Food, drink and household-goods packers still stack cartons by hand at the end of short lines that move every few weeks. They want a palletizing station that can be wheeled to a line and put to work the same shift: a six-axis arm with a suction gripper, standing on its own control cabinet. It must not be bolted to the floor.

We sell through automation dealers, who install it with ordinary tools and must be able to exchange a faulty axis on site. No lead or hose may hang where a carton can catch it. If mains or air fails, the carton must stay held. The user guards the cell; the station must connect to that guard and obey it. It is a premium machine, though not one at any price.

We weld, machine, print and assemble, and have regular suppliers for castings, mouldings, extrusions, stampings, forgings, gears, electronics and coatings.

| Item | Target or limit |
|---|---|
| Volume | 120 a year |
| Payload | 20 kg carton |
| Cartons | 300 × 200 to 600 × 400 mm, up to 300 mm high |
| Pallet | 1,200 × 800 mm, beside the station |
| Working radius from the arm's upright axis | at least 1.5 m, with the carton's top 0.4 to 1.8 m above the floor |
| Rate | 7 cartons a minute |
| Repeatability | ±0.5 mm |
| Headroom in work | 2.7 m |
| Width when moved | 1.1 m at most |
| Mass | 500 kg at most |
| Supply | 230 V, 16 A, single phase, 3.3 kW at most; air at 6 bar, 300 L/min at most |
| Tool face | ISO 9409-1-50-4-M6 |
| Arm enclosure | IP54 (carton dust, splashes) |
| Controls | 0.8 to 1.4 m above the floor |

**Design reasoning**

**What the pallet asks of the arm**

1. **Reach.** A pallet 70 mm off the deck has its far corner √(600² + 1,250²) = 1,387 mm from the upright axis. The cups hang 403 mm below the wrist axis, so the wrist works between 0.80 and 2.20 m. I put the shoulder near the middle of that, at 1,445 mm, with links of 840 and 995 mm. At the top, √(1,835² − 758²) = 1,671 mm remains; at the bottom, 1,719 mm. A shoulder at 800 mm would leave only 1,183 mm at the top. A lifting column would add an axis that these figures don't need.

2. **Load case.** A 300 mm carton has its centre 150 mm under the cups. It is carried at 5 m/s² along the gripper and 3 m/s² across it.

**Standing free within 500 kg**

3. **One outrigger, not ballast.** Without it, the feet on the pallet side stand 316 mm from the arm's axis. An outrigger foot 1,522 mm out moves the tipping line to 820 mm. For the same righting moment, ballast would need 820/316 = 2.6 times the weight, about 1,000 kg. The opposite side keeps the short lever. There the weight holds an estimated 2.3 times the tipping moment at rest, and the controller halves the speed.

4. **Deck.** The frame is 100 × 100 × 4 mm steel tube with a 160 mm wide rear beam. Five M20 feet level it, and the four castors then hang 4 mm clear of the floor. Three M12 screws release the outrigger for moving. Nothing else would keep the arm from running at full speed without it, so a coded magnetic switch sits on the rear beam and its magnet on the outrigger, 4 mm apart. The steel under both shortens the distance at which they switch, so that gap is still to be tested. The guard's two channels pass through the switch: with the outrigger off, the safety relay doesn't arm.

5. **The pedestal carries the arm; the cabinet doesn't.** A 160 × 160 × 8 mm post runs from deck to arm, so the 1.52 mm sheet cabinet can have a large door and hatch. At 850 N m the post's top tilts 850,000 × 930/(210,000 × 18.8 × 10⁶) = 0.0002 rad, or 0.4 mm at the wrist. A 100 × 100 × 4 mm post would give 2.9 mm. The welded flange stays as welded; a separately machined head is bedded on it in epoxy.

**Six hollow joints**

6. **Strain wave gears with crossed roller bearings.** They leave a bore for the harness and need no second bearing. Shoulder and elbow use cup gears, which give more torque for their size. The others use hat gears, which bear larger tilting moments. A frameless motor, a brake and two absolute encoder rings stand behind each gear.

| Axis | Asked, N m | Joint lasting / peak, N m | Motor × ratio × 0.75 | Brake at joint |
|---|---|---|---|---|
| Base | 28 kg × 5 m/s² × 1.5 m = 210, plus links | 450 / 802 | 450 | 240 |
| Shoulder | 28 × 9.81 × 1.835 = 504, plus links: about 820 | 819 / 1,147 | 840 | 1,280 |
| Elbow | 28 × 9.81 × 0.995 = 273, plus forearm and acceleration: about 400 | 450 / 802 | 450 | 720 |
| Forearm roll | 42 from the 154 mm offset, 61 from swinging | 281 / 459 | 306 | 360 |
| Wrist pitch | 20 × 5 × 0.553 = 55, plus gripper | 64 / 120 | 120 | 144 |
| Tool roll | 0.87 kg m² × 10 rad/s² = 9 | 64 / 120 | 120 | 144 |

The 28 kg is carton, gripper and wrist. The bearings' running limits are 849 N m of tilting at the base and 686 at the shoulder. The base brake is weak on purpose: it holds no weight, and a hard stop would peel the carton off.

7. **Links.** Aluminium tubes are bonded and pinned to turned collars. The upper tube, 124 × 3 mm, sees 820,000/33,700 = 24 MPa; the forearm, 90 × 2.5 mm, sees 27 MPa. Three times that at a pin hole, 82 MPa, stays under the 97 MPa that 6061-T6 bears in fatigue.

8. **Housings.** They are sand-cast A356. Milling the base housing from solid would start from a 30 kg block, and 120 a year doesn't pay for a die.

**Holding the carton**

9. **Eighteen 34 mm cups in three rows of six** cover 274 × 130 mm, inside the smallest carton. At 0.6 bar their full area gives 980 N. I count on 800 N, four times the payload. Two ejectors use 246 L/min. The vacuum switch lies in the chamber with its lead, which outside would make a loop for a carton to catch. It is a plain pressure switch with its port in the end cover: it compares the outer air with the air round its body, and so reads the vacuum as 0.6 bar. When the mains fail, a latching air valve and a vent valve that is shut without power keep the carton held. When the air fails, the ejectors' non-return flaps trap only about a litre of vacuum, which porous board soon bleeds away. An air receiver behind a check valve must feed the ejectors until the carton is set down; its size has to be worked out from their air use and the time to set down, and it takes room in the cabinet.

**Power, air and stopping**

10. **Harness.** Two power cores and a signal lead run through the first five bores, a tool lead through the sixth, and a 6 mm air tube through all six. They share no jacket, so each winds freely over ±170°. Each joint has its own drive board, so no motor or encoder leads pass along the arm.

11. **Stopping.** Capacitor buffers carry a ramped stop when the mains fail. A safety relay drops two contactors in series after 1 s. The console is within the arm's reach, so the arm runs only with the user's guard connected, and guard stops are reset from outside.

**Making**

- Deck, pedestal and cabinet: sawn tube, laser- or plasma-cut plate, folded sheet; welded and painted.
- Housings: cast, heat-treated, machined in three set-ups.
- Flanges, collars, shafts and motor housings: turned; the shafts' running seats ground.
- Gripper body: its own 6063 extrusion.
- Caps, grilles, bushes and collar covers: sintered PA12.
- Bought: gears, motors, brakes, encoders, bearings, seals, supplies, controller, switchgear, cups, ejectors, castors, feet.

**Assembly and service**

1. Weld and paint the frames. Fit outrigger with its switch, castors, feet and pedestal.
2. Lower the cabinet over the pedestal. Put the wired panels in through door and hatch.
3. Screw each gear to the link it drives and lower the housing over it. Add the motor cartridge and tighten it while the rotor turns, so that the mesh centres it. Then fit brake, encoders, board and harness.
4. Join the links, run the arm in on a stand, and set it on the pedestal whole. Add gripper, cable box and door.
5. For service, a key reaches the output screws through holes in the housing's bulkhead, and the joint comes off its link whole.

**Check against the brief**

The model below still lacks the air receiver, a cover over the lines at the cabinet's rear, a seal in the cable port of the arm's foot and the fits of the tool face. These hold up its release.

| Target | Verdict |
|---|---|
| 120 a year | The processes chosen suit it; shop hours to be worked out |
| 20 kg | Met with the gripper plumb: at 1.5 m the shoulder holds at most 28 × 9.81 × 1.5 + 316 for the links = 728 of 819 N m; at full stretch it is at or just over its lasting limit, and the arm only creeps |
| Carton sizes | Met by the cup grid; grip on real board to be tested |
| Pallet, 1.5 m radius | Met: 1.67 m at the worst height |
| 7 a minute | To be tested with 20 kg |
| ±0.5 mm | To be tested |
| Headroom 2.7 m | Met: under 2.45 m |
| Width 1.1 m | Met: 980 mm, outrigger off, arm at zero |
| Wheeled, at work the same shift | Not shown: tipping on the castors, 172 and 250 mm from the middle, is to be worked out, and the set-up timed |
| 500 kg | Met: 390 kg budgeted; a piece-by-piece sum nearer 425 kg also passes |
| Supply | Air met: 246 L/min. 3.3 kW is 14.3 A, but 48 V × 62 A + 120 W = 3.1 kW leaves only 6% for the supplies' losses: their efficiency must be confirmed, or the bus limit lowered |
| Tool face | Met in size: screws, recess, pin and the 63 mm outside, whose h8 and H7 fits aren't in the model yet; a 77 mm face would keep off tools that are centred on its rim |
| IP54 | To be tested, once the cable port in the arm's foot has a seal: the duct before it has 1 mm gaps |
| Controls | Met: 0.95 to 1.19 m |
| No floor bolts | Met at rest by estimate; moving to be tested |
| Nothing hanging | Met on the arm: leads and air tube run inside the arm, and the vacuum switch lies with its lead in the vacuum chamber; the outrigger switch's lead shows for 17 mm, close to the beam and below the deck. The mains, air and guard lines leave the cabinet's rear within the arm's reach, and need a cover that the model still lacks |
| Axis exchange on site | To be tested |
| Carton held on failure | Mains: to be tested. Air: missed on porous board until the ejectors have their reserve, then to be tested |
| Guard connection | Connection met: a twelve-pole socket. Obeying: the performance level that ISO 10218-1 asks of the stop chain is to be worked out |
| Price | Not costed; the parts must be priced before release |

**Weak spots**

- Payload, reach and speed don't come together; the controller keeps to a load diagram, which has still to show 20 kg at 1.5 m, seven times a minute.
- With the gripper held level, the wrist sees 91 N m with the mass at the cups, and about 120, its peak, with a 300 mm carton. Full loads therefore travel plumb.
- A drive fault may put 1,140 N m on the base bearing, over its running limit but by estimate inside its static rating; the gear maker must confirm that first.
- A loaded pallet blocks the cabinet door and must be moved before service.

design.py (build123d, millimetres) builds the pieces and their assembly, and ends with product, the parts list, where each made piece names the folder of its shop programs. Its other words: bodies: what moves as one, the first standing still; joins: how the copies of a body hold; joints: a tree, each at 0 in the pose drawn; after: joints that move first; holds_by: the pair that keeps a setting, or hand, or load; couples: gears, screws, belts and cables; cables: drawn only; order: each copy with the way it comes from, and how far; show: about six seconds of the product at work; yearly: how many are made in a year; spec: the ratings, loads, sizes and flows of such a product; drives: what moves each axis; tools: tool points with their payload; unit: two parts of one bought reducer or screw; tolerances: datums, sizes and fits that matter, by piece. Part 1 of 5:

FILE: design.py
"""Cabinet-mounted six-axis palletizing station, 20 kg class."""

import functools
import math
from dataclasses import dataclass, replace

from build123d import *


# ---------------------------------------------------------------- axes
PLATE_TOP = 1244
BASE_SEAM = 1325
SHOULDER_Z = 1445
UPPER_ARM = 840
ELBOW_Z = SHOULDER_Z + UPPER_ARM
SHOULDER_SEAM, ELBOW_SEAM = 122, 144  # y of their output faces
STEP_Y, CAP_Y = 177, 382  # where both barrels begin and end
UPPER_Y = 240
FOREARM_Y = 45
FOREARM = 995
ROLL_SEAM = 146  # elbow axis to the output face of the forearm roll
WRIST_SEAM = 84  # a wrist housing's branch axis to its output face
WRIST_BRANCH = 70
TOOL_Y = FOREARM_Y + WRIST_SEAM + WRIST_BRANCH
TRAVEL = 170
PAYLOAD = 20

# ---------------------------------------------------------------- fits and fasteners
EDGE = 0.5  # lead-in chamfer
BREAK = 0.4  # of the cut edges that a hand meets
PILOT_PLAY = 0.08
REGISTER_PLAY = 0.02  # on the diameter of the fits that centre the motor and the encoder rings
SPLINE_PLAY, BRAKE_PLAY = 0.01, 0.05  # likewise, of the gear's pilot and of the two lips round a brake
JOURNAL_PRESS, NOSE_PRESS, RACE_PLAY = 0.006, 0.02, 0.01  # a side: a bearing's tight seat, the wave generator's in its H7 bore, and a bonded outer ring
COAXIAL, GROUND_COAXIAL = 0.02, 0.01  # the zone for two registers of one piece
LONG_COAXIAL = 0.025  # likewise, in the shoulder's motor housing, which has the widest pilot and stands furthest out of the chuck
GROOVE = {1: (1.3, 0.75), 1.5: (2, 1.15)}  # an O-ring's cord: width and depth of its groove
BOND, LINK_BOND = 0.1, 0.6  # on the diameter of a bonded seat: turned, and of a drawn tube, which may be 0.4 off
MARK = (1.6, 8)  # width and length of the notches that meet across each joint's seam at its zero
RUNNING_GAP = 0.6
PITCH = {3: 0.5, 4: 0.7, 5: 0.8, 6: 1, 8: 1.25, 10: 1.5, 12: 1.75, 20: 2.5, 9.728: 0.907, 13.157: 1.337}
CLEAR = {3: 3.4, 4: 4.5, 5: 5.5, 6: 6.6, 8: 9, 10: 11, 12: 13.5}
CAP_HEAD = {3: (5.5, 2.5), 4: (7, 3), 5: (8.5, 4), 6: (10, 5), 8: (13, 6), 10: (16, 8), 12: (18, 10)}  # ISO 4762: head, key
COUNTERBORE = {3: 6.5, 4: 8, 5: 10, 6: 11, 10: 18}
G_EIGHTH, G_QUARTER = 9.728, 13.157  # ISO 228 G1/8 and G1/4
UP, DOWN = (0, 0, 1), (0, 0, -1)


@dataclass(frozen=True)
class Mount:
    """A bolted face: tapped circle, pilot bore and one dowel"""

    circle: float
    screw: int
    thread: float
    pilot: float
    dowel: int
    count: int = 12
    spigot: float = 4
    hub: float = 9  # round the output tube


@dataclass(frozen=True, eq=False)
class Board:
    """A drive board, in the frame of its motor"""

    name: str
    radius: float
    ends: tuple
    sockets: dict  # (x, y) of the middle of their pins
    head: float  # angle of the encoder's read head under it
    phases: tuple  # angles at which the motor's leads come out
    brake_lead: float  # likewise


@dataclass(frozen=True)
class Motor:
    """A motor cartridge with its brake and encoders. z runs from the gear's top toward the cap"""

    name: str
    frame: str  # motors of one frame share bearings, end shield and encoders
    rating: str
    nose: float  # of the shaft, in the wave generator
    hub: tuple  # the housing's pilot, wide enough for the wave generator to come out with it, and its shoulder
    seat: float  # on the bulkhead
    foot: float  # of the barrel, above the heads of the gear's screws
    barrel: float
    stator: tuple  # outside, bore, stack, end turns
    bearing: tuple  # number, bore, outside, width
    spring: tuple  # behind the rear bearing: its strip's width and thickness, waves a turn, free height, N when fitted
    seal: tuple  # outside, width
    tube: tuple  # output tube: outside, bore
    tube_bearing: tuple  # number, bore, outside, width
    tube_seal: tuple  # outside, width
    shield: tuple  # outside, tie circle, tie screw, its length
    brake: tuple  # outside, height, bolt circle, screw, its length
    brake_name: str
    brake_torque: float
    brake_hub: float  # across its flats
    flat: float  # depth of the shaft's flats
    ring: tuple  # encoder rings: outside, and the motor ring's bore
    board: Board
    sink: tuple  # from and to along -x, of the heat sink's foot
    lead: float
    cord: float  # of the O-rings that shut the gear's grease in
    grams: tuple  # stator, magnets, brake
    coaxial: float = COAXIAL  # of the front bearing's seat to the pilot

    front_bearing = property(lambda m: m.seal[1] + 2.5)
    floor = property(lambda m: m.front_bearing + m.bearing[3])
    stack_foot = property(lambda m: m.floor + 1 + m.stator[3])
    rear_bearing = property(lambda m: m.stack_foot + m.stator[2] + m.stator[3] + 1)
    top = property(lambda m: m.rear_bearing + SHIELD_SPIGOT)
    shield_height = property(lambda m: m.bearing[3] + SPRING_ROOM + SHIELD_FLOOR)
    shield_top = property(lambda m: m.rear_bearing + m.shield_height)
    brake_top = property(lambda m: m.shield_top + m.brake[1])
    carrier_top = property(lambda m: m.brake_top + CARRIER_T)
    ring_z = property(lambda m: m.carrier_top + 1)
    board_z = property(lambda m: m.carrier_top + SPACER)
    plate_z = property(lambda m: m.board_z + BOARD_T + SPACER)
    shaft_end = property(lambda m: m.bearing[1] - 1)
    shaft_flat = property(lambda m: m.shaft_end / 2 - m.flat)
    magnet_seat = property(lambda m: m.bearing[1] + round((m.bearing[2] - m.bearing[1]) / 4))
    lead_z = property(lambda m: m.rear_bearing - m.lead / 2 - 1)


@dataclass(frozen=True)
class Gear:
    """A strain wave gear with its crossed roller bearing. z runs from the driven link's face toward the cap

    A hat gear drives the link by the bearing's outer ring, and bears large tilting moments. A cup gear drives it by the inner ring, and gives more torque for its size.
    """

    name: str
    model: str
    ratio: int
    torques: tuple  # N m at the output: lasting, peak
    motor: Motor
    mount: Mount
    flange: float  # output flange, thickness
    skirt: float  # the housing's bore round the gear
    seal: tuple  # the lip seal in that bore: section, width
    outside: float
    length: float
    race: tuple  # roller bearing: diameter, height
    flex: float  # flexspline, outside
    pilot: tuple  # in the bulkhead: diameter, depth
    fixing: tuple  # the circular spline's screws: circle, count, first angle, size, length
    output_screw: float  # length
    keyholes: tuple  # angles of the holes in the bulkhead through which a key reaches the output screws
    grams: float
    keeper: float = 0  # length of the two screws that keep a hat gear on its output flange
    cup: tuple = ()  # diameter of its case; circle and size of the screws in its inner ring

    foot = property(lambda g: g.flange - CUP_RECESS * bool(g.cup))
    top = property(lambda g: g.foot + g.length)
    bulkhead = property(lambda g: g.top - g.pilot[1])
    face = property(lambda g: g.bulkhead if g.cup else g.top)  # that the screws draw against the bulkhead
    seat = property(lambda g: g.top + g.motor.seat)
    track = property(lambda g: g.skirt - 2 * g.seal[0])  # diameter of the rebate in the output flange that the seal's lip runs on
    track_top = property(lambda g: RUNNING_GAP + g.seal[1] + 0.4)


SPRING_ROOM, SHIELD_FLOOR, SHIELD_SPIGOT, CARRIER_T, SPACER, BOARD_T, RING_H = 2.5, 2, 2, 3, 15, 1.6, 5
SPRING_TURNS, SPRING_RAMP, SPRING_GAP, SPRING_BITE = 3, 30, 0.1, 0.1  # of a wave spring: degrees in which a turn climbs onto the last, between its turns, and its crests into each seat
CUP_RECESS, CUP_BORE, CUP_FLANGE, CUP_SCREW_LENGTH = 2, 32, 16, 25
SMALL_SOCKETS = {"bore signal": (-37, 33), "branch signal": (0, -38), "brake": (-43, -28)}
DRIVE_BOARD = Board("Drive board", 56, (-60, 40), SMALL_SOCKETS | {"bore": (-50, 22), "branch": (-50, -22), "motor": (-50, 0), "wrists": (-39.5, 24.5), "encoder": (0, -48)}, 270, (170, 180, 190), 230)
WRIST_BOARD = Board("Wrist board", 44, (-60, 32), SMALL_SOCKETS | {"bore": (-39.5, 24.5), "branch": (0, -30.5), "motor": (-51, 0), "encoder": (-50, -19.5), "tool": (-2, 38.5)}, 180, (168,), 193)
# Each brake holds 1.5 times what weight and payload ask of it, or more; times the ratio, it stays under its gear's momentary limit.
MOTOR_115 = Motor(name="115", frame="115", rating="1600 W, 5 N m", nose=17, hub=(103, 111), seat=9.5, foot=16, barrel=125, stator=(115, 74, 26, 7), bearing=(6908, 40, 62, 12), seal=(52, 7),
                  spring=(4.5, 0.6, 4, 4.9, 600), tube=(30, 27.8), tube_bearing=(6706, 30, 37, 4), tube_seal=(40, 4), shield=(150, 141, 5, 80), brake=(110, 22, 98, 4, 35), brake_name="115", brake_torque=6, brake_hub=46, flat=1.3,
                  ring=(54, 44), board=DRIVE_BOARD, sink=(57.5, 72), lead=4.4, cord=1.5, grams=(1150, 380, 1000))
MOTOR_115L = replace(MOTOR_115, name="115L", rating="1750 W, 7 N m", hub=(116, 123), stator=(115, 74, 38, 7), shield=(150, 141, 5, 90), brake_name="115L", brake_torque=8, grams=(1580, 550, 1000),
                     coaxial=LONG_COAXIAL)
# The base holds no weight, so its brake has light springs: closing in a swing, it slows the tool at under 4 m/s2, which the cups bear.
BASE_MOTOR = replace(MOTOR_115, brake_name="115S", brake_torque=2)
MOTOR_94 = Motor(name="94", frame="94", rating="1200 W, 3.4 N m", nose=14, hub=(82, 90.5), seat=8.5, foot=14, barrel=103, stator=(94, 60, 28, 6), bearing=(6907, 35, 55, 10), seal=(47, 7),
                 spring=(3.75, 0.6, 4, 3.8, 380), tube=(25, 23), tube_bearing=(6705, 25, 32, 4), tube_seal=(35, 4), shield=(126, 116, 4, 75), brake=(88, 20, 78, 4, 35), brake_name="94", brake_torque=3, brake_hub=41, flat=1.2,
                 ring=(48, 39), board=DRIVE_BOARD, sink=(46.5, 60), lead=3.7, cord=1.5, grams=(800, 260, 580))
MOTOR_60 = Motor(name="60", frame="60", rating="450 W, 1 N m", nose=9, hub=(50, 55.5), seat=5.5, foot=9, barrel=67, stator=(60, 39, 20, 5), bearing=(6805, 25, 37, 7), seal=(32, 4),
                 spring=(2.5, 0.45, 3, 4.2, 150), tube=(20, 18.2), tube_bearing=(6704, 20, 27, 4), tube_seal=(28, 4), shield=(81, 75, 3, 60), brake=(62, 16, 55, 3, 30), brake_name="60", brake_torque=0.9, brake_hub=28, flat=0.6,
                 ring=(40, 32), board=WRIST_BOARD, sink=(), lead=4.5, cord=1, grams=(230, 70, 235))
# Lasting torque is the lesser of the gear's limit and of motor x ratio x 0.75; peak is the gear's limit for starting and stopping.
BASE_GEAR = Gear(name="40", model="SHG-40-120-2SH", ratio=120, torques=(450, 802), motor=BASE_MOTOR, mount=Mount(158, 6, 14, 136, 5), flange=8, skirt=173, seal=(3, 4),
                 outside=170, length=53, race=(134, 30), flex=102, pilot=(134, 3), fixing=(122, 16, 0, 6, 20), output_screw=50, keyholes=(60, 300), grams=5090, keeper=35)
SHOULDER_GEAR = Gear(name="45", model="CSG-45-160-2UH-LW", ratio=160, torques=(819, 1147), motor=MOTOR_115L, mount=Mount(164, 8, 19, 136, 6), flange=8, skirt=181, seal=(3, 4),
                     outside=180, length=78.5, race=(127, 30), flex=115, pilot=(124, 4.5), fixing=(164, 12, 15, 8, 25), output_screw=25, keyholes=(120, 240), grams=5100, cup=(148, 82, 12))
ELBOW_GEAR = Gear(name="40C", model="CSG-40-120-2UH-LW", ratio=120, torques=(450, 802), motor=MOTOR_115, mount=Mount(144, 6, 14, 110, 5, count=10), flange=8, skirt=161, seal=(3, 4),
                  outside=160, length=71, race=(109, 26), flex=102, pilot=(110, 4.5), fixing=(144, 10, 0, 8, 25), output_screw=20, keyholes=(90, 270), grams=3460, cup=(127, 68, 10))
ROLL_GEAR = Gear(name="32", model="SHG-32-120-2SH", ratio=120, torques=(281, 459), motor=MOTOR_94, mount=Mount(132, 5, 10.5, 110, 4), flange=7, skirt=145, seal=(2.5, 4),
                 outside=142, length=44, race=(110, 24), flex=82, pilot=(110, 3), fixing=(100, 16, 0, 5, 16), output_screw=40, keyholes=(60, 300), grams=3090, keeper=30)
WRIST_GEAR = Gear(name="20", model="SHG-20-160-2SH", ratio=160, torques=(64, 120), motor=MOTOR_60, mount=Mount(84, 3, 8.5, 58, 3, spigot=3, hub=6), flange=5, skirt=93, seal=(2, 2.5),
                  outside=90, length=33, race=(70, 18), flex=51, pilot=(70, 3), fixing=(62, 16, 0, 3, 10), output_screw=30, keyholes=(0,), grams=810, keeper=22)
GEARS = (BASE_GEAR, SHOULDER_GEAR, ELBOW_GEAR, ROLL_GEAR, WRIST_GEAR)
LINK_MOUNT = Mount(140, 6, 14, 100, 5)
WRIST_CIRCLE, WRIST_FLOOR = (71, 8, 37.5), 9  # M4, for the forearm's collar

# What carries the board is the same in all joints
BOARD_STRETCH, BOARD_HOLE, SPACER_CIRCLE = 22, 24, 72
CABLE_SLOT = 9  # board and cable plate slide off the harness
PLUG_H = {"XT30": 20, "VH": 17, "PH": 8, "GH": 7}  # upright sockets with their plugs in, above the board
SIDE_PLUG = (29, 4.2, 16)  # XT60 and MR60 lie on the board: from their pins to the plug's end, the height of the wires, and from the pins to the socket's mouth
PIN_PITCH = {"XT60": 7.2, "MR60": 6.5, "XT30": 5, "VH": 3.96}
SINK_W, SINK_LAND, SINK_GRIP, SINK_PITCH = 40, (-45, -29), 27, 22  # its land lies under the transistors
SINK_STEP, PAD, PAD_FREE = 4, 1.2, 1.5  # below the board: the room for its pins, and the thermal pad
HUB_SEAT, BRAKE_HUB_H, FLANGE_LIP = 7, 10, 2
HEAD_SIZE, HEAD_PITCH, HEAD_PEGS = (9, 30, 13), 23, (2, 10)  # encoder read head; diameter and pitch of its pegs
BRAKE_LIP, BRAKE_BOSS = (1.5, 2), 2.5  # width and height of the lips that take the brake's outside; height of its screws' bosses
RING_STOP, SHIELD_NOTCH = 1, 7.94  # the output ring's collar, on the tube's end; the way for a key past the end shield
CABLE_PLATE_T = 1.52


@dataclass(frozen=True)
class Housing:
    """An obround barrel along z, drawn out toward -x, with a round neck at z = 0 and a branch along +x."""

    gear: Gear
    radius: float
    stretch: float
    neck: float
    step: float  # where the barrel begins
    length: float  # to the top of the cap
    edges: tuple  # radii at the step and at the cap
    branch: tuple  # diameter, height of its axis, length
    mount: Mount
    seam: tuple  # the cap's depth on the axis, and the seam's slope in degrees
    wall: float
    inset: float  # cap screws from the skin
    side_screws: bool = False  # a flat cap has one more on each long side, to hold its rim down on the gasket


BASE_HOUSING = Housing(BASE_GEAR, 96, 36, 186, 29, 245, (8, 14), (188, SHOULDER_Z - BASE_SEAM, SHOULDER_SEAM), SHOULDER_GEAR.mount, (52, 17), 6, 7.5)
SHOULDER_HOUSING = Housing(SHOULDER_GEAR, 96, 36, 188, STEP_Y - SHOULDER_SEAM, CAP_Y - SHOULDER_SEAM, (8, 22), (168, UPPER_Y - SHOULDER_SEAM, 115), LINK_MOUNT, (10, 0), 5, 15, side_screws=True)
ELBOW_HOUSING = Housing(ELBOW_GEAR, 96, 36, 168, STEP_Y - ELBOW_SEAM, CAP_Y - ELBOW_SEAM, (8, 22), (168, UPPER_Y - ELBOW_SEAM, 115), LINK_MOUNT, (10, 0), 5, 15, side_screws=True)
ROLL_HOUSING = Housing(ROLL_GEAR, 80, 26, 154, 5, 280, (14, 16), (156, ROLL_SEAM, ELBOW_SEAM - FOREARM_Y), ELBOW_GEAR.mount, (31, 6), 5, 7)
WRIST_HOUSING = Housing(WRIST_GEAR, 51, 22, 98, 18, 180, (3, 7), (98, WRIST_SEAM, WRIST_BRANCH), WRIST_GEAR.mount, (38, 10), 4, 5.5)
CAST_FILLET = 3
STEP_DRAFT = 3  # degrees
CAP_WALL, CAP_SEAT, CAP_SEAT_D, CAP_GRIP = 2.5, 3, 7.94, 6.5
CAP_BOSS, MOTOR_WAY = (9.6, 20), 3  # diameter and height of a cap screw's boss; room on the diameter where the motor passes them
CAP_RIB = 6.5  # two thirds of the boss that it feeds
FOAM, FOAM_FREE, GASKET, GASKET_FREE = 2, 3, 0.8, 1  # under the caps, and at the gripper's ends

# ---------------------------------------------------------------- links
FOOT_D, FOOT_CIRCLE, FOOT_SCREWS, FOOT_SPIGOT, FOOT_PORT = 186, 162, 8, (146, 4), (MOTOR_94.tube[1], 19)
ARM_PLATE, ARM_PLATE_T, ARM_PLATE_PITCH = 220, 22, 192
BASE_DOWEL, BASE_DOWEL_PLAY = (8, 20), 0.03
UPPER_TUBE = (124, 3)
COLLAR_D, COLLAR_T, COLLAR_STOP, COLLAR_LENGTH = 152, 8, 14, 80
COVER_CONE, COVER_LENGTH, COVER_RING, FINGER = 30, 61, 141, (1, 8, 8)  # snap fingers: thickness, length, degrees
FOREARM_TUBE = (90, 2.5)
SLEEVE_D, ROOT_LENGTH, ROOT_FLANGE, WRIST_COLLAR, SOCKET_END, SOCKET_DEPTH, TUBE_STOP = 107, 62, (146, 15), 62, 122, 46, 1.5
SOCKET_SPIGOT, SOCKET_SCREWS = (86, 24, 6), (10, *range(45, 360, 45))  # diameter, length, wall; unevenly spaced, so that the wrist goes on one way only
LINK_PIN, UPPER_PIN_BACK, FOREARM_PIN_BACK = 5, 10, 27  # it clocks a tube, on the far side, so far from the end of its collar
TOOL_STEPS = ((94, 25), (63, 36))  # diameter, depth below the seam
ISO_CIRCLE, ISO_RECESS, ISO_PIN = 50, 31.5, 6  # ISO 9409-1-50-4-M6

# ---------------------------------------------------------------- gripper
STEM_D, STEM_BORE, STEM_FLANGE, STEM_LENGTH, STEM_CIRCLE, STEM_SOCKET = 38, 15, 10, 177, 26, 12
STEM_CORE = (25, 155)  # drilled out to save weight
GRIP_PLATE, GRIP_BOSS, GRIP_PLATE_PITCH = (136, 96, 13), (76, 48, 9), (112, 72)
GRIP_W, GRIP_L, GRIP_H, GRIP_WALL, GRIP_END = 140, 290, 48, 5, 10
EJECTORS, END_SCREWS, EJECTOR_D, EJECTOR_L = (-42, 20), (-20, 42), 19, 96
SIDE_GROOVE = (7, 7, 2.5)  # one along the top and one along the bottom of each side: from that edge, width, depth
T_SLOT_X, T_SLOT_NECK, T_SLOT = 42, (6, 2), (11, 5)  # widths and depths
SLOT_CORNER = 1.2  # in the end covers
TOOL_BORE, TOOL_FLOOR, TOOL_NOSE = 18, 16, 12  # the seat of the socket for air and signals, and its plug's nose
FEED_SEAT, FEED_CORD, FEED_PEG = (20, 6), 1.5, (-8.5, 2)  # the peg that clocks the feed tee: x, and its hole
CUP_PITCH, CUP_GRID, CUP_D, CUP_H = 48, (3, 6), 34, 48
FLANGE_Z = ELBOW_Z - WRIST_SEAM - TOOL_STEPS[1][1]
GRIP_TOP = FLANGE_Z - STEM_LENGTH + STEM_SOCKET - GRIP_PLATE[2] - GRIP_BOSS[2]
TOOL_POINT = (-FOREARM, TOOL_Y, GRIP_TOP - GRIP_H - CUP_H)

# ---------------------------------------------------------------- deck
DECK_Z, DECK_T, DECK_REAR, DECK_FRONT, DECK_HALF, DECK_R = 240, 4.76, -855, 1072, 380, 30
TUBE, TUBE_WALL, TUBE_R = 100, 4, 6
FRAME_TOP = DECK_Z - DECK_T
FRAME_FOOT = FRAME_TOP - TUBE
SKIRT_T, SKIRT_FOOT = 3.04, 130
BEAM_W, BEAM_END = 160, -588
BEAM_FRONT = DECK_REAR + BEAM_W
SIDE_Y, SIDE_END = DECK_HALF - SKIRT_T - TUBE / 2, 1040
CROSS_X = (-220, 220, 840)
OUTRIGGER_X, OUTRIGGER_Y, PLUG_HEAD = BEAM_FRONT - TUBE / 2, (-1572, -602), 18
SPLICE_T, SPLICE_Y, SPLICE_SCREWS = (7.94, 12.7), (-692, -418), (-552, -502, -452)  # upper and lower plate
CRUSH_TUBE = (20, 3)
SEAT_SWITCH, SEAT_SCREWS = (26, 36, 13), (22, 7)  # the outrigger's switch: width, height, thickness; pitch and grip of its screws
SEAT_Y, SEAT_UP = (-578, -608), 23  # of the switch and of its magnet; both so far above the tubes' middle
BEAM_PORTS, DECK_PORT = (-548, -240), (-396, 140)  # for the switch's lead: y in the rear beam's front; x, y in the deck
PAD_T = 19.05
PAD_FOOT = FRAME_FOOT - PAD_T
FRONT_PAD, REAR_PAD = (750, 1030, 200, 365), (-845, -700, 125, 365)  # x0, x1, y0, y1
FRONT_FOOT, REAR_FOOT, OUTRIGGER_FOOT = (978, 316), (-805, 316), (OUTRIGGER_X, -1522)
FOOT_PLATE = (84, 120, 15.88)
FRONT_CASTOR, REAR_CASTOR = (800, 250), (-770, 172)  # each swivels past the pad of a raised foot
FOOT_PAD_D, FOOT_STEM = 146, 165
WHEEL_D, WHEEL_W, WHEEL_Z, CASTOR_TRAIL, CASTOR_PITCH = 76, 34, 42, 24, 62

# ---------------------------------------------------------------- pedestal
POST, POST_WALL, POST_PLATE_T = 160, 8, 19.05
POST_FLANGE_T, POST_HEAD_T = 15.88, 17.5  # the welded flange, and the machined head that is screwed on it
HEAD_SCREW_PITCH = 100
POST_BASE = (340, 300)
POST_SCREWS = [(x, y) for x in (-140, 140) for y in (-120, -45, 45, 120)]
SEAT_BAR_W = 60
POST_TOP = PLATE_TOP - ARM_PLATE_T
GUSSET, GUSSET_T = (64, 130), 9.53

# ---------------------------------------------------------------- cabinet
SHEET, BEND_R = 1.52, 2
CAB_REAR, CAB_FRONT, CAB_HALF, CAB_TOP, CAB_R = -417, 1025, 190, 1220, 45
KNEE_X, SLOPE = 693, 43
WALL_TOP = CAB_TOP - SHEET  # the top lies flat on the walls, and its welded edges are only broken, not rounded
DOOR_X, DOOR_Z, DOOR_W, DOOR_H, DOOR_DEPTH, DOOR_GAP = -75, 731, 578, 880, 15, 3
HINGE_X, HINGE_Y, HINGE_PITCH, HINGE_HOLES = DOOR_X + DOOR_W / 2 + DOOR_GAP / 2, -CAB_HALF - 5, 381, (16, 16)
LOCK_X, LOCK_PITCH, LOCK_D = -321, 236, 19
PULL_X, PULL = -291, (44, 96)
JAMB, JAMB_WALL = 20, 3
RAIL, RAIL_WALL, RAIL_X, RAIL_LENGTH, RAIL_HOLES = 30, 5, -405, 1180, (40, 400, 780, 1140)
VENT, VENT_DEPTH, VENT_SLATS, FAN, FAN_PITCH, FAN_DEPTH, FAN_HOLE = (166, 144), 13, 12, 120, 105, 25, 114
SIDE_VENT, FRONT_VENT_Z = (412, 1132), 346
RECESS, RECESS_Z, RECESS_LAP = (260, 48), 860, 12
ISOLATOR, ISOLATOR_PITCH = (630, 1133), 48
SCREEN, SCREEN_GLASS, SCREEN_BODY, SCREEN_DOWN = (252, 296), (196, 228), (224, 268, 42), 171
BUTTON_DOWN, BUTTON_PITCH, BUTTON_HOLE = 388, 75, 22.3  # IEC 60947-5-1
TOP_PORTS, PLUG_D = [(x, y) for x in (456, 591) for y in (-92, 92)], 38  # plugged; for the sensors of conveyor and pallet
ROOF_SEAL = (14, 2)  # width, thickness
BOX_X, BOX_W, BOX_H, BOX_SCREWS, BOX_PORT = (-304, -136), 210, 58, (-282, -246), -186
RISER_X = -207  # where harness and air tube come up into the box
DUCT_W, BRACKET_T = 110, 2.66
MAINS_PORT, AIR_PORT, GUARD_PORT = (-60, 440), (60, 400), (60, 560)  # y, z in the rear wall
HATCH_AT, HATCH, HATCH_LAP = (730, 640), (400, 500), 20  # in the far side, for the power panel, the console's units and the front fan
CLINCH_HOLE = 5.4


# ---------------------------------------------------------------- panels
@dataclass(frozen=True)
class Panel:
    """It stands on two rails of one wall, across from an opening, and goes in and out through that with its units on."""

    side: int
    x: float
    width: float
    z: tuple
    pitch: float  # of its screws, across


MAIN_PANEL = Panel(1, -220, 250, (400, 1130), 210)  # behind the door, beside the post
POWER_PANEL = Panel(-1, HATCH_AT[0], 370, (405, 875), 330)  # across from the hatch
PANELS = (MAIN_PANEL, POWER_PANEL)
PANEL_T, PANEL_RAIL = 1.9, POWER_PANEL.width
PANEL_Y = CAB_HALF - SHEET - RAIL - PANEL_T
UNITS = {  # panel, to the right of its middle, z, width, height, depth
    "Controller": (MAIN_PANEL, 0, 1005, 190, 190, 70),
    "Air regulator": (MAIN_PANEL, -45, 455, 50, 90, 60),
    "Air valve": (MAIN_PANEL, 50, 455, 28, 90, 44),
    "Power supply": (POWER_PANEL, -75, 575, 178, 278, 64),
    "Brake chopper": (POWER_PANEL, -75, 800, 170, 90, 50),
    "Bus buffer": (POWER_PANEL, 110, 650, 100, 124, 64),
    "DC breaker": (POWER_PANEL, 142, 800, 30, 70, 64),
    "Control breaker": (POWER_PANEL, 78, 800, 30, 70, 64),
    "Mains filter": (POWER_PANEL, 110, 490, 90, 70, 50),
}
DIN_ROWS, DIN_LENGTH, DIN_H = (805, 645), 240, 90  # EN 60715 rails, 35 x 7.5, on the main panel
DIN_UNITS = {  # row, to the right of its middle, width
    "Breaker": (0, -100, 36), "Control supply": (0, -59, 40), "Control buffer": (0, -4, 64), "Safety relay": (0, 54, 45),
    "Earth terminals": (1, -100, 32), "Signal terminals": (1, -66, 30), "Terminal block": (1, -24, 48), "Contactor": (1, 28, 45),
}
TERMINAL_WAYS = {"Earth terminals": 4, "Signal terminals": 5, "Terminal block": 4}  # each way has a clamp above and one below
CONTACTOR_PITCH, DIN_DEPTH = 47, 80
STUD_FLANGE, LUG_T = 1.5, 1


# ================================================================ sketches and holes
@dataclass(frozen=True)
class Drilling:
    """kind: drill, flat (flat-bottomed), ream, tap (blind), tap through or mark (a notch in an edge). Threads are drawn at the major diameter."""

    at: tuple
    along: tuple
    d: float
    depth: float
    kind: str = "drill"
    sink: float = 0

    core = property(lambda h: round(h.d - PITCH[h.d], 1) if "tap" in h.kind else h.d)
    drilled = property(lambda h: h.depth + (3 * PITCH[h.d] if h.kind == "tap" else 0))


def frame(origin, z_dir=UP, x_dir=None):
    return Location(Plane(origin, x_dir=x_dir, z_dir=z_dir))


def polar(r, degrees):
    return r * math.cos(math.radians(degrees)), r * math.sin(math.radians(degrees))


def bolt_circle(diameter, count, start=0):
    return [polar(diameter / 2, start + 360 * k / count) for k in range(count)]


def corners(x, y):
    return [(a * x / 2, b * y / 2) for a in (-1, 1) for b in (-1, 1)]


def holes_at(points, z, along, d, depth, kind="drill", sink=0):
    return [Drilling((x, y, z), along, d, depth, kind, sink) for x, y in points]


def zero_marks(face, d, length=MARK[1]):
    """Four notches in the rim of a round face. face: a plane whose z points into the piece."""
    return [Drilling(tuple(face.from_local_coords(p)), tuple(face.z_dir), MARK[0], length, "mark") for p in bolt_circle(d, 4)]


def radial_hole(r, angle, z, d, depth, kind="drill", sink=0):
    return Drilling((*polar(r, angle), z), (*polar(-1, angle), 0), d, depth, kind, sink)


def drill(holes):
    """Takes the holes out of the part that is being built."""
    for wide in (False, True):
        tools = []
        for h in holes:
            axis = Plane(h.at, z_dir=h.along)
            if wide:
                tools.append(Solid.make_cylinder(h.d / 2, h.depth, axis))
            elif h.kind == "tap":
                tools.append(Solid.make_cylinder(h.core / 2, h.drilled, axis))
            elif h.sink:
                tools.append(Solid.make_cone(h.sink / 2, h.d / 2, (h.sink - h.d) / 2, axis))
        if tools:
            add(tools, mode=Mode.SUBTRACT)


def outline(points, plane=Plane.XY):
    """A face through corners (u, v), or (u, v, radius)."""
    face = Face(Wire.make_polygon([p[:2] for p in points]))
    for u, v, radius in (p for p in points if len(p) == 3):
        face = face.fillet_2d(radius, [min(face.vertices(), key=lambda c: math.hypot(c.X - u, c.Y - v))])
    return plane.from_local_coords(face if face.normal_at().Z > 0 else -face)


def chamfered(points):
    """Corners (r, z), with each (r, z, chamfer) broken into two."""
    result = []
    for before, p, after in zip(points[-1:] + points[:-1], points, points[1:] + points[:1]):
        if len(p) == 2:
            result.append(p)
            continue
        for q in (before, after):
            share = p[2] / math.dist(p[:2], q[:2])
            result.append((p[0] + (q[0] - p[0]) * share, p[1] + (q[1] - p[1]) * share))
    return result


def rim_edges(part, way):
    """Round the face that lies furthest that way."""
    return part.faces().sort_by(Axis((0, 0, 0), way))[-1].outer_wire().edges()


def half_section(points):
    return outline(chamfered(points), Plane.XZ)


def ring_section(bore, outside, z0, z1, edge=0.3):
    return half_section([(bore / 2, z0, edge), (outside / 2, z0, edge), (outside / 2, z1, edge), (bore / 2, z1, edge)])


def rod(d, z0, z1, x=0, y=0, mode=Mode.ADD):
    add(Solid.make_cylinder(d / 2, z1 - z0, Plane((x, y, z0))), mode=mode)


def block(x0, x1, y0, y1, z0, z1, mode=Mode.ADD):
    add(Solid.make_box(x1 - x0, y1 - y0, z1 - z0, Plane((x0, y0, z0))), mode=mode)


def rounded_rectangle(w, h, radius, z=0, x=0, y=0):
    return outline([(x + a * w / 2, y + b * h / 2, radius) for a, b in ((-1, -1), (1, -1), (1, 1), (-1, 1))], Plane.XY.offset(z))


def hexagon(across, z=0):
    return outline(bolt_circle(across / math.cos(math.pi / 6), 6), Plane.XY.offset(z))


def obround(points, stretch):
    """The half section (r, z[, radius]) turned about z, and drawn out toward -x."""
    across = [*points[1:-1], *[(-p[0], *p[1:]) for p in points[-2:0:-1]]]
    across = [points[0], *across[: len(across) // 2], points[-1], *across[len(across) // 2 :]]
    with BuildPart() as body:
        revolve(outline(points, Plane((0, 0, 0), (0, -1, 0), (-1, 0, 0))), Axis.Z, 180)
        extrude(outline(across, Plane.YZ), -stretch)
        revolve(outline(points, Plane.YZ.offset(-stretch)), Axis((-stretch, 0, 0), UP), 180)
    return body.part


def tray(x, y, depth, t, sides):
    """Bent sheet, x by y outside, its face on z = 0 and its flanges toward +z. sides: "x", "y" or "xy" says which edges are bent up."""
    bent = BEND_R + t
    flat = (x - 2 * bent * ("x" in sides), y - 2 * bent * ("y" in sides))
    with BuildPart() as sheet:
        for side, plane, width, length in (("x", Plane.XZ, x, flat[1]), ("y", Plane.YZ, y, flat[0])):
            if side in sides:
                w = width / 2
                channel = [(-w, depth), (-w, 0, bent), (w, 0, bent), (w, depth), (w - t, depth), (w - t, t, BEND_R), (t - w, t, BEND_R), (t - w, depth)]
                extrude(outline(channel, plane), length / 2, both=True)
    return sheet.part


# ================================================================ standard parts
@functools.cache
def make_cap_screw(d, length):
    head, key = CAP_HEAD[d]
    with BuildPart() as screw:
        revolve(half_section([(0, -length), (d / 2, -length, min(0.12 * d, 0.6)), (d / 2, 0), (head / 2, 0), (head / 2, d, d / 10), (0, d)]), Axis.Z)
        extrude(hexagon(key, d), -0.55 * d, mode=Mode.SUBTRACT)
    return screw.part


@functools.cache
def make_button_screw(d, length):
    with BuildPart() as screw:
        revolve(half_section([(0, -length), (d / 2, -length, 0.12 * d), (d / 2, 0), (0.95 * d, 0), (0.95 * d, 0.09 * d), (0.75 * d, 0.36 * d), (0.4 * d, 0.55 * d), (0, 0.55 * d)]), Axis.Z)
        extrude(hexagon(2.5, 0.55 * d), -0.33 * d, mode=Mode.SUBTRACT)
    return screw.part


def make_countersunk_screw(d, length, key):
    with BuildPart() as screw:
        revolve(half_section([(0, -length), (d / 2, -length, d / 10), (d / 2, -0.62 * d), (1.12 * d, 0), (0, 0)]), Axis.Z)
        extrude(hexagon(key), -0.4 * d, mode=Mode.SUBTRACT)
    return screw.part


def make_dowel(d, length):
    with BuildPart() as pin:
        revolve(half_section([(0, 0), (d / 2, 0, d / 10), (d / 2, length, d / 10), (0, length)]), Axis.Z)
    return pin.part


def make_nut(d, across, height):
    with BuildPart() as nut:
        extrude(hexagon(across), height)
        rod(d, 0, height, mode=Mode.SUBTRACT)
    return nut.part


def make_clinch_nut():
    with BuildPart() as nut:
        revolve(half_section([(2, -0.9), (2.7, -0.9), (2.7, 0), (3.95, 0), (3.95, 2), (2, 2)]), Axis.Z)
    return nut.part


def make_insert():
    with BuildPart() as insert:
        revolve(half_section([(2, -8), (2.5, -8), (2.5, 0), (2, 0)]), Axis.Z)
    return insert.part


def make_spacer():
    with BuildPart() as spacer:
        extrude(hexagon(5.5), SPACER)
        rod(3, -5, 0)
        rod(3, SPACER - 8, SPACER, mode=Mode.SUBTRACT)
    return spacer.part


# ================================================================ joint modules
def mount_holes(m, face):
    """The holes of a bolted face. face: a plane whose z points into the piece."""
    into = tuple(face.z_dir)
    holes = [Drilling(tuple(face.from_local_coords(p)), into, m.screw, m.thread, "tap") for p in bolt_circle(m.circle, m.count)]
    return holes + [Drilling(tuple(face.from_local_coords(dowel_place(m))), into, m.dowel, 2 * m.dowel + 1, "ream")]


def dowel_place(m):
    return polar(m.circle / 2, 180 / m.count)


def flange_holes(m, thickness):
    """Through a flange that lies on that face."""
    return holes_at(bolt_circle(m.circle, m.count), thickness, DOWN, CLEAR[m.screw], thickness) + holes_at([dowel_place(m)], thickness, DOWN, m.dowel + 0.1, thickness)


def o_ring_bores(g):
    """Between gear and output flange, and between gear and bulkhead. Both lie in grooves of the gear, inside its screws."""
    land = 4 * g.motor.cord
    return (CUP_BORE + 8, g.pilot[0] + land - 1) if g.cup else (g.race[0] + land, g.flex + land - 1)


def face_groove(bore, cord, z, way):
    """Takes an O-ring's groove out of a face of the part that is being built. way: 1 or -1, into the part."""
    (width, depth), r = GROOVE[cord], (bore + cord) / 2
    revolve(outline([(r - width / 2, z), (r + width / 2, z), (r + width / 2, z + way * depth), (r - width / 2, z + way * depth)], Plane.XZ), Axis.Z, mode=Mode.SUBTRACT)


def make_o_ring(bore, cord):
    with BuildPart() as ring:
        Torus((bore + cord) / 2, cord / 2)
    return ring.part


def make_gear_o_ring(g, which):
    return make_o_ring(o_ring_bores(g)[which], g.motor.cord)


def output_flange_section(g):
    """A cup gear's inner ring stands in its recess. A hat gear is centred by its lip, and clamped only at the rim: the diaphragm lies free."""
    m, t, rim, tube = g.mount, g.flange, g.skirt / 2 - 0.25, (g.motor.tube[0] + REGISTER_PLAY) / 2
    front, mouth, hub = (m.pilot - PILOT_PLAY) / 2, g.motor.tube[1] / 2, g.motor.tube[0] / 2 + 4
    recess, lip, land = (g.race[0] + REGISTER_PLAY) / 2, (g.outside + REGISTER_PLAY) / 2, g.race[0] / 2 + 1
    if g.cup:
        back = [(rim, t, 0.3), (recess, t, EDGE), (recess, g.foot), (tube, g.foot, EDGE)]
    else:
        back = [(rim, t + FLANGE_LIP, 0.3), (lip, t + FLANGE_LIP, EDGE), (lip, t), (land, t), (land, t - 1), (tube, t - 1, EDGE)]
    return [(mouth, -m.hub, 0.3), (hub, -m.hub, EDGE), (hub, -m.spigot), (front, -m.spigot, EDGE), (front, 0), (g.track / 2, 0, 0.3), (g.track / 2, g.track_top), (rim, g.track_top, 0.3),
            *back, (tube, 1 - m.hub), (mouth, 1 - m.hub)]


def cup_screw_places(g):
    return bolt_circle(g.cup[1], 8)


def keeper_places(g):
    return bolt_circle(g.mount.circle, 2, 90 + 180 / g.mount.count)


def output_flange_holes(g):
    """From the gear's side on a cup gear's flange; a hat gear's is drilled from the link's side, clear of its lip."""
    holes = flange_holes(g.mount, g.flange)
    if g.cup:
        return holes + holes_at(cup_screw_places(g), g.foot, DOWN, CLEAR[g.cup[2]], g.foot + g.mount.spigot)
    return [replace(h, at=(*h.at[:2], 0), along=UP) for h in holes] + holes_at(keeper_places(g), 0, UP, 3, g.flange, "tap through")


def make_output_flange(g):
    """Hard-anodised, for the lip of the output seal."""
    with BuildPart() as flange:
        revolve(half_section(output_flange_section(g)), Axis.Z)
        drill(output_flange_holes(g))
    return flange.part


def output_tube_ends(g):
    return 1 - g.mount.hub, g.top + g.motor.ring_z + 2 * RING_H + 1 - RING_STOP


def output_tube_skin(g):
    """(r, z) of the ground face, with a lead-in at each end."""
    r, (z0, z1) = (g.motor.tube[0] - REGISTER_PLAY) / 2, output_tube_ends(g)
    return [(r - 0.15, z0), (r, z0 + 1), (r, z1 - 1), (r - 0.15, z1)]


def make_output_tube(g):
    """Lines the cable bore, and brings the output's angle back to the encoder. It is bonded in the output flange, and its far end runs in a bearing of the encoder hub."""
    bore, (z0, z1) = g.motor.tube[1] / 2, output_tube_ends(g)
    with BuildPart() as tube:
        revolve(half_section([(bore, z0), *output_tube_skin(g), (bore, z1)]), Axis.Z)
    return tube.part


def make_cable_bush(bore):
    """Its rounded mouth keeps the harness off the edge of a bore that begins at z = 0."""
    r = bore / 2 - BOND
    with BuildPart() as bush:
        revolve(outline([(r - 1, -3, 2.5), (r + 4, -3), (r + 4, 0), (r, 0), (r, 18), (r - 1, 18)], Plane.XZ), Axis.Z)
    return bush.part


def make_output_seal(g):
    """It stands still in the housing's mouth, packed with grease, with its lip against the dust. It is changed from outside, with the joint off its link."""
    return make_lip_seal(g.track, g.skirt, g.seal[1])


def hat_height(g):
    return round(g.race[1] / 6)


def spline_foot(g):
    return g.bulkhead - CUP_FLANGE if g.cup else g.top - g.motor.nose


def make_flexspline(g):
    z, r, end = g.foot + g.race[1] * bool(g.cup), g.flex / 2, g.top - 1
    hat, rim, race = hat_height(g), g.outside / 2, g.race[0] / 2 + 0.5
    with BuildPart() as spline:
        if g.cup:
            revolve(half_section([(CUP_BORE / 2, z), (r, z, 1), (r, end), (r - 1, end), (r - 1, z + 2), (CUP_BORE / 2, z + 2)]), Axis.Z)
        else:
            revolve(half_section([(r - 1, z, 0.4), (rim, z), (rim, z + hat), (race, z + hat), (race, z + 1), (r, z + 1), (r, end), (r - 1, end)]), Axis.Z)
            face_groove(o_ring_bores(g)[0], g.motor.cord, z, 1)
            drill(flange_holes(g.mount, z + hat) + holes_at(keeper_places(g), z, UP, CLEAR[3], hat))
    return spline.part


def race_section(g, play, back, z0, z1):
    """A ring of the crossed roller bearing; the inner one is drawn with its rollers."""
    race, middle, roller = g.race[0] / 2 + play, g.foot + (hat_height(g) + g.race[1]) / 2, g.race[1] / 9
    return half_section([(back / 2, z0), (race, z0), (race, middle - roller), (race + roller, middle), (race, middle + roller), (race, z1), (back / 2, z1)])


def make_roller_outer_ring(g):
    with BuildPart() as ring:
        if g.cup:
            revolve(race_section(g, 0.05, g.cup[0], g.flange + 1, spline_foot(g)), Axis.Z)
        else:
            revolve(race_section(g, 0.05, g.outside, g.foot + hat_height(g), g.foot + g.race[1]), Axis.Z)
            drill(flange_holes(g.mount, g.foot + g.race[1])[:-1] + holes_at(keeper_places(g), g.foot, UP, CLEAR[3], g.race[1]))
    return ring.part


def inner_ring_holes(g):
    return holes_at(cup_screw_places(g), g.foot, UP, g.cup[2], 18) if g.cup else []


def make_roller_inner_ring(g):
    with BuildPart() as ring:
        if g.cup:
            revolve(race_section(g, 0, CUP_BORE, g.foot, g.foot + g.race[1]), Axis.Z)
            face_groove(o_ring_bores(g)[0], g.motor.cord, g.foot, 1)
            drill(inner_ring_holes(g))
        else:
            revolve(race_section(g, 0, g.flex + 3, g.foot + hat_height(g), spline_foot(g)), Axis.Z)
    return ring.part


def spline_screw_places(g):
    return bolt_circle(*g.fixing[:3])


def spline_holes(g):
    return holes_at(spline_screw_places(g), g.face, DOWN, g.fixing[3], CUP_FLANGE if g.cup else 2 * g.fixing[3] + 0.5)


def make_circular_spline(g):
    """A cup gear's output screws go in through the notches in its flange."""
    bore, pilot, rim, z = g.flex / 2 + 0.1, g.pilot[0] / 2, g.outside / 2, spline_foot(g)
    circle, count, first = g.fixing[:3]
    notch = CAP_HEAD[g.mount.screw][0] + 1
    with BuildPart() as spline:
        if g.cup:
            revolve(half_section([(bore, z), (rim, z, EDGE), (rim, g.face, EDGE), (pilot, g.face), (pilot, g.top - 0.5, EDGE), (bore, g.top - 0.5)]), Axis.Z)
            with BuildSketch(Plane.XY.offset(z)):
                with PolarLocations(rim, count, first + 180 / count):
                    SlotCenterToCenter(g.outside - circle, notch)
            extrude(amount=CUP_FLANGE, mode=Mode.SUBTRACT)
        else:
            revolve(half_section([(bore, z), (pilot, z), (pilot, g.top, EDGE), (bore, g.top)]), Axis.Z)
        face_groove(o_ring_bores(g)[1], g.motor.cord, g.face, -1)
        drill(spline_holes(g))
    return spline.part


def drive_flat(m, z0, z1):
    """The segment that makes a hub's bore a D."""
    r, flat = m.shaft_end / 2 + 0.3, m.shaft_flat + REGISTER_PLAY
    chord = math.sqrt(r * r - flat * flat)
    block(flat, r, -chord, chord, z0, z1)


def make_wave_generator(g):
    """Pressed on the rotor shaft's ground nose. Its hub holds the seal that runs on the output tube."""
    m = g.motor
    seal, width = m.tube_seal
    with BuildPart() as cam:
        revolve(ring_section(m.shaft_end, g.flex - 2.1, -m.nose, -1), Axis.Z)
        revolve(ring_section(seal, seal + 6, -m.nose - width - 1, 1 - m.nose), Axis.Z)
        drive_flat(m, -m.nose, -2)
    return cam.part


def motor_housing_section(m):
    hub, barrel, seat, race, seal = (m.hub[0] - REGISTER_PLAY) / 2, m.barrel / 2, (m.stator[0] + BOND) / 2, m.bearing[2] / 2 - JOURNAL_PRESS, m.seal[0] / 2
    lip, shoulder, relief = m.bearing[1] / 2 + 2.5, m.hub[1] / 2, m.front_bearing - 0.7
    return [(seal, 0.5, EDGE), (hub, 0.5, EDGE), (hub, m.seat), (shoulder, m.seat), (shoulder, m.foot), (barrel, m.foot, EDGE), (barrel, m.top, EDGE),
            (seat, m.top, EDGE), (seat, m.stack_foot), (seat - 1.5, m.stack_foot), (seat - 1.5, m.floor), (race, m.floor, EDGE), (race, m.front_bearing), (race - 2, m.front_bearing),
            (race - 2, relief), (lip, relief), (lip, m.seal[1] + 0.5), (seal, m.seal[1] + 0.5)]


def lead_holes(m):
    return [radial_hole(m.barrel / 2, angle, m.lead_z, m.lead + 1.5, (m.barrel - m.stator[0]) / 2 + 1) for angle in m.board.phases]


def pilot_groove(m):
    """Root radius, and from and to along z."""
    (width, depth), middle = GROOVE[m.cord], (m.seat + 0.5) / 2
    return m.hub[0] / 2 - depth, middle - width / 2, middle + width / 2


def make_motor_housing(m):
    root, z0, z1 = pilot_groove(m)
    with BuildPart() as housing:
        revolve(half_section(motor_housing_section(m)), Axis.Z)
        revolve(outline([(root, z0), (m.barrel, z0), (m.barrel, z1), (root, z1)], Plane.XZ), Axis.Z, mode=Mode.SUBTRACT)
        drill(lead_holes(m))
    return housing.part


def make_stator(m):
    outside, bore, stack, turns = m.stator
    with BuildPart() as stator:
        revolve(ring_section(bore, outside, m.stack_foot, m.stack_foot + stack, 0.4), Axis.Z)
        revolve(ring_section(bore + 2, outside - 5, m.stack_foot - turns, m.stack_foot + stack + turns, 1.5), Axis.Z)
    return stator.part


def make_magnet_rotor(m):
    with BuildPart() as rotor:
        revolve(ring_section(m.magnet_seat + 0.06, m.stator[1] - 1.2, m.stack_foot, m.stack_foot + m.stator[2], 0.4), Axis.Z)
    return rotor.part


def rotor_shaft_section(m):
    bore, end, journal, seat = m.tube[0] / 2 + 0.5, m.shaft_end / 2, m.bearing[1] / 2 + JOURNAL_PRESS, m.magnet_seat / 2
    rear = m.rear_bearing + m.bearing[3] + 1
    return [(bore, -m.nose, 0.3), (end + NOSE_PRESS, -m.nose, 0.3), (end + NOSE_PRESS, -1), (journal, 0), (journal, m.floor), (seat, m.floor),
            (seat, m.stack_foot - 3), (seat + 1.5, m.stack_foot - 3), (seat + 1.5, m.stack_foot), (seat, m.stack_foot), (seat, m.rear_bearing, 0.3), (journal, m.rear_bearing),
            (journal, rear), (end, rear + 1), (end, m.carrier_top, 0.3), (bore, m.carrier_top, 0.3)]


def shaft_flats(m):
    """For the wave generator and for the brake's hub."""
    return (-m.nose, -1.5), (m.shield_top + 0.5, m.carrier_top)


def make_rotor_shaft(m):
    with BuildPart() as shaft:
        revolve(half_section(rotor_shaft_section(m)), Axis.Z)
        for z0, z1 in shaft_flats(m):
            block(m.shaft_flat, m.shaft_end, -m.shaft_end, m.shaft_end, z0, z1, Mode.SUBTRACT)
    return shaft.part

def make_bearing_ring(bearing, inner):
    """The inner ring is drawn with its balls."""
    _, bore, outside, width = bearing
    race, ball = (bore + outside) / 4 + 0.05 * (not inner), width / 6
    back = bore / 2 if inner else outside / 2
    with BuildPart() as ring:
        revolve(half_section([(back, 0, 0.3), (race, 0), (race, width / 2 - ball), (race + ball, width / 2), (race, width / 2 + ball), (race, width), (back, width, 0.3)]), Axis.Z)
    return ring.part


def make_lip_seal(bore, outside, width):
    """Its lip points toward -z: on the shafts, at the gear's grease."""
    shaft, rim = bore / 2, outside / 2
    wall = min(1, (rim - shaft) / 3.5)
    back = width - 1.2 * wall
    with BuildPart() as seal:
        revolve(half_section([(shaft - 0.15, wall), (shaft + 0.8 * wall, 0.4 * wall), (shaft + 1.4 * wall, back), (rim - wall, back), (rim - wall, 0), (rim, 0), (rim, width, 0.4), (shaft + 0.6 * wall, width)]), Axis.Z)
    return seal.part


def make_wave_spring(m):
    """Nested turns of edge-wound strip, which hold the rotor on its front bearing against the wave generator's thrust. Drawn as fitted"""
    (width, strip, waves, *_), outside = m.spring, m.bearing[2] / 2 - 0.3
    pitch = strip + SPRING_GAP
    wave = SPRING_ROOM + 2 * SPRING_BITE - strip - (SPRING_TURNS - 1) * pitch
    height = lambda a: pitch * (a // 360 + max(0, 1 - (360 - a % 360) / SPRING_RAMP)) + wave * math.sin(math.radians(waves * (a + SPRING_RAMP / 2) / 2 + 45)) ** 2
    with BuildPart() as spring:
        with BuildLine():
            edges = [Spline([(*polar(r, a), height(a)) for a in range(0, 360 * SPRING_TURNS - SPRING_RAMP + 1, 10)]) for r in (outside - width, outside)]
        add(Solid.extrude(Face.make_surface_from_curves(*edges), (0, 0, strip)))
    return spring.part


def end_shield_section(m):
    spigot, race, rim, mouth = (m.stator[0] + BOND - REGISTER_PLAY) / 2, m.bearing[2] / 2 + 0.005, m.shield[0] / 2, m.bearing[1] / 2 + 1.5
    floor, top, seat, lip = m.bearing[3] + SPRING_ROOM, m.shield_height, (m.brake[0] + BRAKE_PLAY) / 2, m.brake[0] / 2 + BRAKE_LIP[0]
    return [(race, 0, EDGE), (spigot, 0, EDGE), (spigot, SHIELD_SPIGOT), (rim, SHIELD_SPIGOT, EDGE), (rim, top, EDGE), (lip, top), (lip, top + BRAKE_LIP[1], 0.3), (seat, top + BRAKE_LIP[1], 0.3),
            (seat, top), (mouth, top, EDGE), (mouth, floor), (race, floor)]


def tie_places(m):
    return bolt_circle(m.shield[1], 4, 45)


def brake_places(m):
    return bolt_circle(m.brake[2], 3, m.board.head - 180)


def sink_screw_places(m):
    return [(-sum(m.sink) / 2, side * SINK_PITCH / 2) for side in (-1, 1)] if m.sink else []


def end_shield_holes(m):
    top, rim = m.shield_height, m.shield_height - SHIELD_SPIGOT
    return (holes_at(tie_places(m), top, DOWN, CLEAR[m.shield[2]], rim) + holes_at(brake_places(m), top, DOWN, m.brake[3], top, "tap through")
            + holes_at(sink_screw_places(m), top, DOWN, 4, rim, "tap through"))


def shield_notches(m):
    """(radius, angle), where a key on its way to the output screws would meet the rim."""
    tight = [g for g in GEARS if g.motor.frame == m.frame and g.mount.circle - 1.5 * CAP_HEAD[g.mount.screw][1] < m.shield[0]]
    return [(g.mount.circle / 2, angle) for g in tight for angle in g.keyholes]


def make_end_shield(m):
    with BuildPart() as shield:
        revolve(half_section(end_shield_section(m)), Axis.Z)
        for r, angle in shield_notches(m):
            with BuildSketch():
                SlotCenterPoint(polar(r + SHIELD_NOTCH, angle), polar(r, angle), SHIELD_NOTCH)
            extrude(amount=m.shield_height, mode=Mode.SUBTRACT)
        drill(end_shield_holes(m))
    return shield.part


def disc_radius(m):
    return m.brake[2] / 2 - m.brake[3] - 1


def make_brake(m):
    """Magnet body, springs, armature and counter plate, round the room of the disc.

    The large ones have a hand release, whose lever stands beside the board: with the cap off and the link propped, it frees the joint without power.
    """
    outside, height = m.brake[:2]
    top, bore, room, lever = height - BRAKE_BOSS, m.brake_hub / math.sqrt(3) + 2, disc_radius(m) + 0.5, m.board.radius + 4
    with BuildPart() as brake:
        revolve(half_section([(bore, 0), (outside / 2, 0, EDGE), (outside / 2, top, EDGE), (bore, top), (bore, 6.1), (room, 6.1), (room, 1.9), (bore, 1.9)]), Axis.Z)
        for x, y in brake_places(m):
            rod(2 * m.brake[3], top, height, x, y)
        if m.board is DRIVE_BOARD:
            tip = m.board_z - m.shield_top + 10
            extrude(outline([(outside / 2 - 1, 8), (lever + 3, 8, 4), (lever + 3, tip), (lever, tip), (lever, 11, 1), (outside / 2 - 1, 11)], Plane.YZ), 6, both=True)
        drill(holes_at(brake_places(m), height, DOWN, CLEAR[m.brake[3]], height))
    return brake.part


def make_brake_hub(m):
    """Steel; it is keyed by the shaft's flat and bonded, and the disc floats on its hexagon."""
    with BuildPart() as hub:
        extrude(hexagon(m.brake_hub), BRAKE_HUB_H)
        rod(m.shaft_end + REGISTER_PLAY, 0, BRAKE_HUB_H, mode=Mode.SUBTRACT)
        drive_flat(m, 0, BRAKE_HUB_H)
    return hub.part


def make_brake_disc(m):
    with BuildPart() as disc:
        rod(2 * disc_radius(m), 2, 6)
        extrude(hexagon(m.brake_hub + 0.06), 6, mode=Mode.SUBTRACT)
    return disc.part


def encoder_hub_section(m):
    """z runs from its foot. It is bonded on the rotor shaft's end, and carries the motor's ring and the output tube's bearing."""
    seat, ring, lip, race = (m.shaft_end + REGISTER_PLAY) / 2, m.ring[1] / 2, m.tube[0] / 2 + 0.5, m.tube_bearing[2] / 2 + RACE_PLAY
    shoulder, floor, top = HUB_SEAT + 1, HUB_SEAT + 2, HUB_SEAT + 1 + RING_H
    return [(seat, 0, EDGE), (ring + 1, 0, 0.3), (ring + 1, shoulder), (ring, shoulder), (ring, top, 0.3), (race, top, 0.3), (race, floor), (race - 1.2, floor), (race - 1.2, floor - 0.5),
            (lip, floor - 0.5), (lip, HUB_SEAT), (seat, HUB_SEAT)]


def make_encoder_hub(m):
    with BuildPart() as hub:
        revolve(half_section(encoder_hub_section(m)), Axis.Z)
    return hub.part


def sink_levels(m):
    """Above the end shield: the underside of its arm, the arm's top, and the land."""
    board = m.board_z - m.shield_top
    return m.carrier_top - m.shield_top + 4.5, board - SINK_STEP, board - PAD


def sink_holes(m):
    top = sink_levels(m)[1]
    return holes_at(sink_screw_places(m), top, DOWN, CLEAR[4], top) + holes_at(sink_screw_places(m), top, DOWN, COUNTERBORE[4], top - SINK_GRIP, "flat")


def make_heat_sink(m):
    """Leads the transistors' heat, 18 W at the most, past the brake into the end shield and so to the casting."""
    (inner, outer), (under, top, land), (x0, x1) = m.sink, sink_levels(m), SINK_LAND
    with BuildPart() as sink:
        extrude(outline([(-outer, 0), (-inner, 0), (-inner, under), (x1, under), (x1, land), (x0, land), (x0, top), (-outer, top)], Plane.XZ), SINK_W / 2, both=True)
        drill(sink_holes(m))
    return sink.part


def make_thermal_pad():
    with BuildPart() as pad:
        block(*SINK_LAND, -SINK_W / 2, SINK_W / 2, 0, PAD_FREE)
    return pad.part


def spacer_places():
    return bolt_circle(SPACER_CIRCLE, 4, 45)


def head_at(m):
    """The read head's x points away from the axis."""
    return Rot(0, 0, m.board.head) * Pos(m.ring[0] / 2 + 0.5 + HEAD_SIZE[0] / 2, 0, m.carrier_top)


def head_places(m, pitch):
    """Of its screws, or of its pegs."""
    return [tuple((head_at(m) * Pos(0, y * pitch / 2)).position)[:2] for y in (-1, 1)]


def carrier_section(m):
    """z runs from the brake's bosses. Its skirt takes the brake's outside, as the end shield's lip does, and so centres the read head on the rotor's bearing."""
    bore, seat, skirt, foot = m.ring[1] / 2 + 2.5, (m.brake[0] + BRAKE_PLAY) / 2, m.brake[0] / 2 + BRAKE_LIP[0], -BRAKE_BOSS - BRAKE_LIP[1] - EDGE
    rim = max(skirt, SPACER_CIRCLE / 2 + 4)
    return [(bore, 0, 0.3), (seat, 0), (seat, foot, 0.3), (skirt, foot, 0.3), *[(skirt, 0), (rim, 0, 0.3)] * (rim > skirt), (rim, CARRIER_T, 0.3), (bore, CARRIER_T, 0.3)]


def carrier_flat(m):
    """Toward the branch, where the harness passes."""
    return m.brake[0] / 2 + 3


def carrier_holes(m):
    return (holes_at(spacer_places() + head_places(m, HEAD_PITCH), CARRIER_T, DOWN, 3, CARRIER_T, "tap through") + holes_at(brake_places(m), CARRIER_T, DOWN, CLEAR[m.brake[3]], CARRIER_T)
            + holes_at(head_places(m, HEAD_PEGS[1]), CARRIER_T, DOWN, HEAD_PEGS[0], CARRIER_T + 1.5, "ream"))


def make_board_carrier(m):
    with BuildPart() as carrier:
        revolve(half_section(carrier_section(m)), Axis.Z)
        block(carrier_flat(m), SPACER_CIRCLE, -SPACER_CIRCLE, SPACER_CIRCLE, 0, CARRIER_T, Mode.SUBTRACT)
        drill(carrier_holes(m))
    return carrier.part


def make_encoder_ring(m, output):
    """The output's ring has a collar, which stops on the tube's end."""
    with BuildPart() as ring:
        revolve(ring_section((m.tube[0] if output else m.ring[1]) + REGISTER_PLAY, m.ring[0], 0, RING_H), Axis.Z)
        if output:
            revolve(ring_section(m.tube[1], m.tube[0] + 2, RING_H - RING_STOP, RING_H, 0.1), Axis.Z)
    return ring.part


def make_encoder_head():
    """Two pegs set its gap to the rings; the screws only hold it down."""
    (x, y, z), (peg, pitch) = HEAD_SIZE, HEAD_PEGS
    with BuildPart() as head:
        block(-x / 2, x / 2, -y / 2, y / 2, 0, 3)
        block(-x / 2, x / 2, -7, 7, 0, z)
        for side in (-1, 1):
            rod(peg - BRAKE_PLAY, -peg, 0, 0, side * pitch / 2)
        drill(holes_at([(0, -HEAD_PITCH / 2), (0, HEAD_PITCH / 2)], 3, DOWN, CLEAR[3], 3))
    return head.part


def make_board(b):
    with BuildPart() as board:
        with BuildSketch():
            with Locations((-BOARD_STRETCH / 2, 0)):
                SlotCenterToCenter(BOARD_STRETCH, 2 * b.radius)
            with Locations((sum(b.ends) / 2, 0)):
                Rectangle(b.ends[1] - b.ends[0], 3 * b.radius, mode=Mode.INTERSECT)
            Circle(BOARD_HOLE / 2, mode=Mode.SUBTRACT)
            Rectangle(b.radius, CABLE_SLOT, align=(Align.MIN, Align.CENTER), mode=Mode.SUBTRACT)
            with Locations(spacer_places()):
                Circle(1.6, mode=Mode.SUBTRACT)
        extrude(amount=BOARD_T)
    return board.part


def make_cable_plate():
    """Its grommet guides harness and air tube; they are tied to its arms, so that they twist in the bore and not at the plugs."""
    with BuildPart() as plate:
        with BuildSketch() as cross:
            Circle(BOARD_HOLE / 2 + 6)
            for angle in (45, 135):
                SlotCenterToCenter(SPACER_CIRCLE, 8, rotation=angle)
            fillet(cross.vertices().filter_by(lambda v: math.hypot(v.X, v.Y) < BOARD_HOLE), 3)
            Circle(BOARD_HOLE / 2, mode=Mode.SUBTRACT)
            Rectangle(SPACER_CIRCLE / 2, CABLE_SLOT, align=(Align.MIN, Align.CENTER), mode=Mode.SUBTRACT)
            with Locations(spacer_places()):
                Circle(CLEAR[3] / 2, mode=Mode.SUBTRACT)
        extrude(amount=CABLE_PLATE_T)
    return plate.part
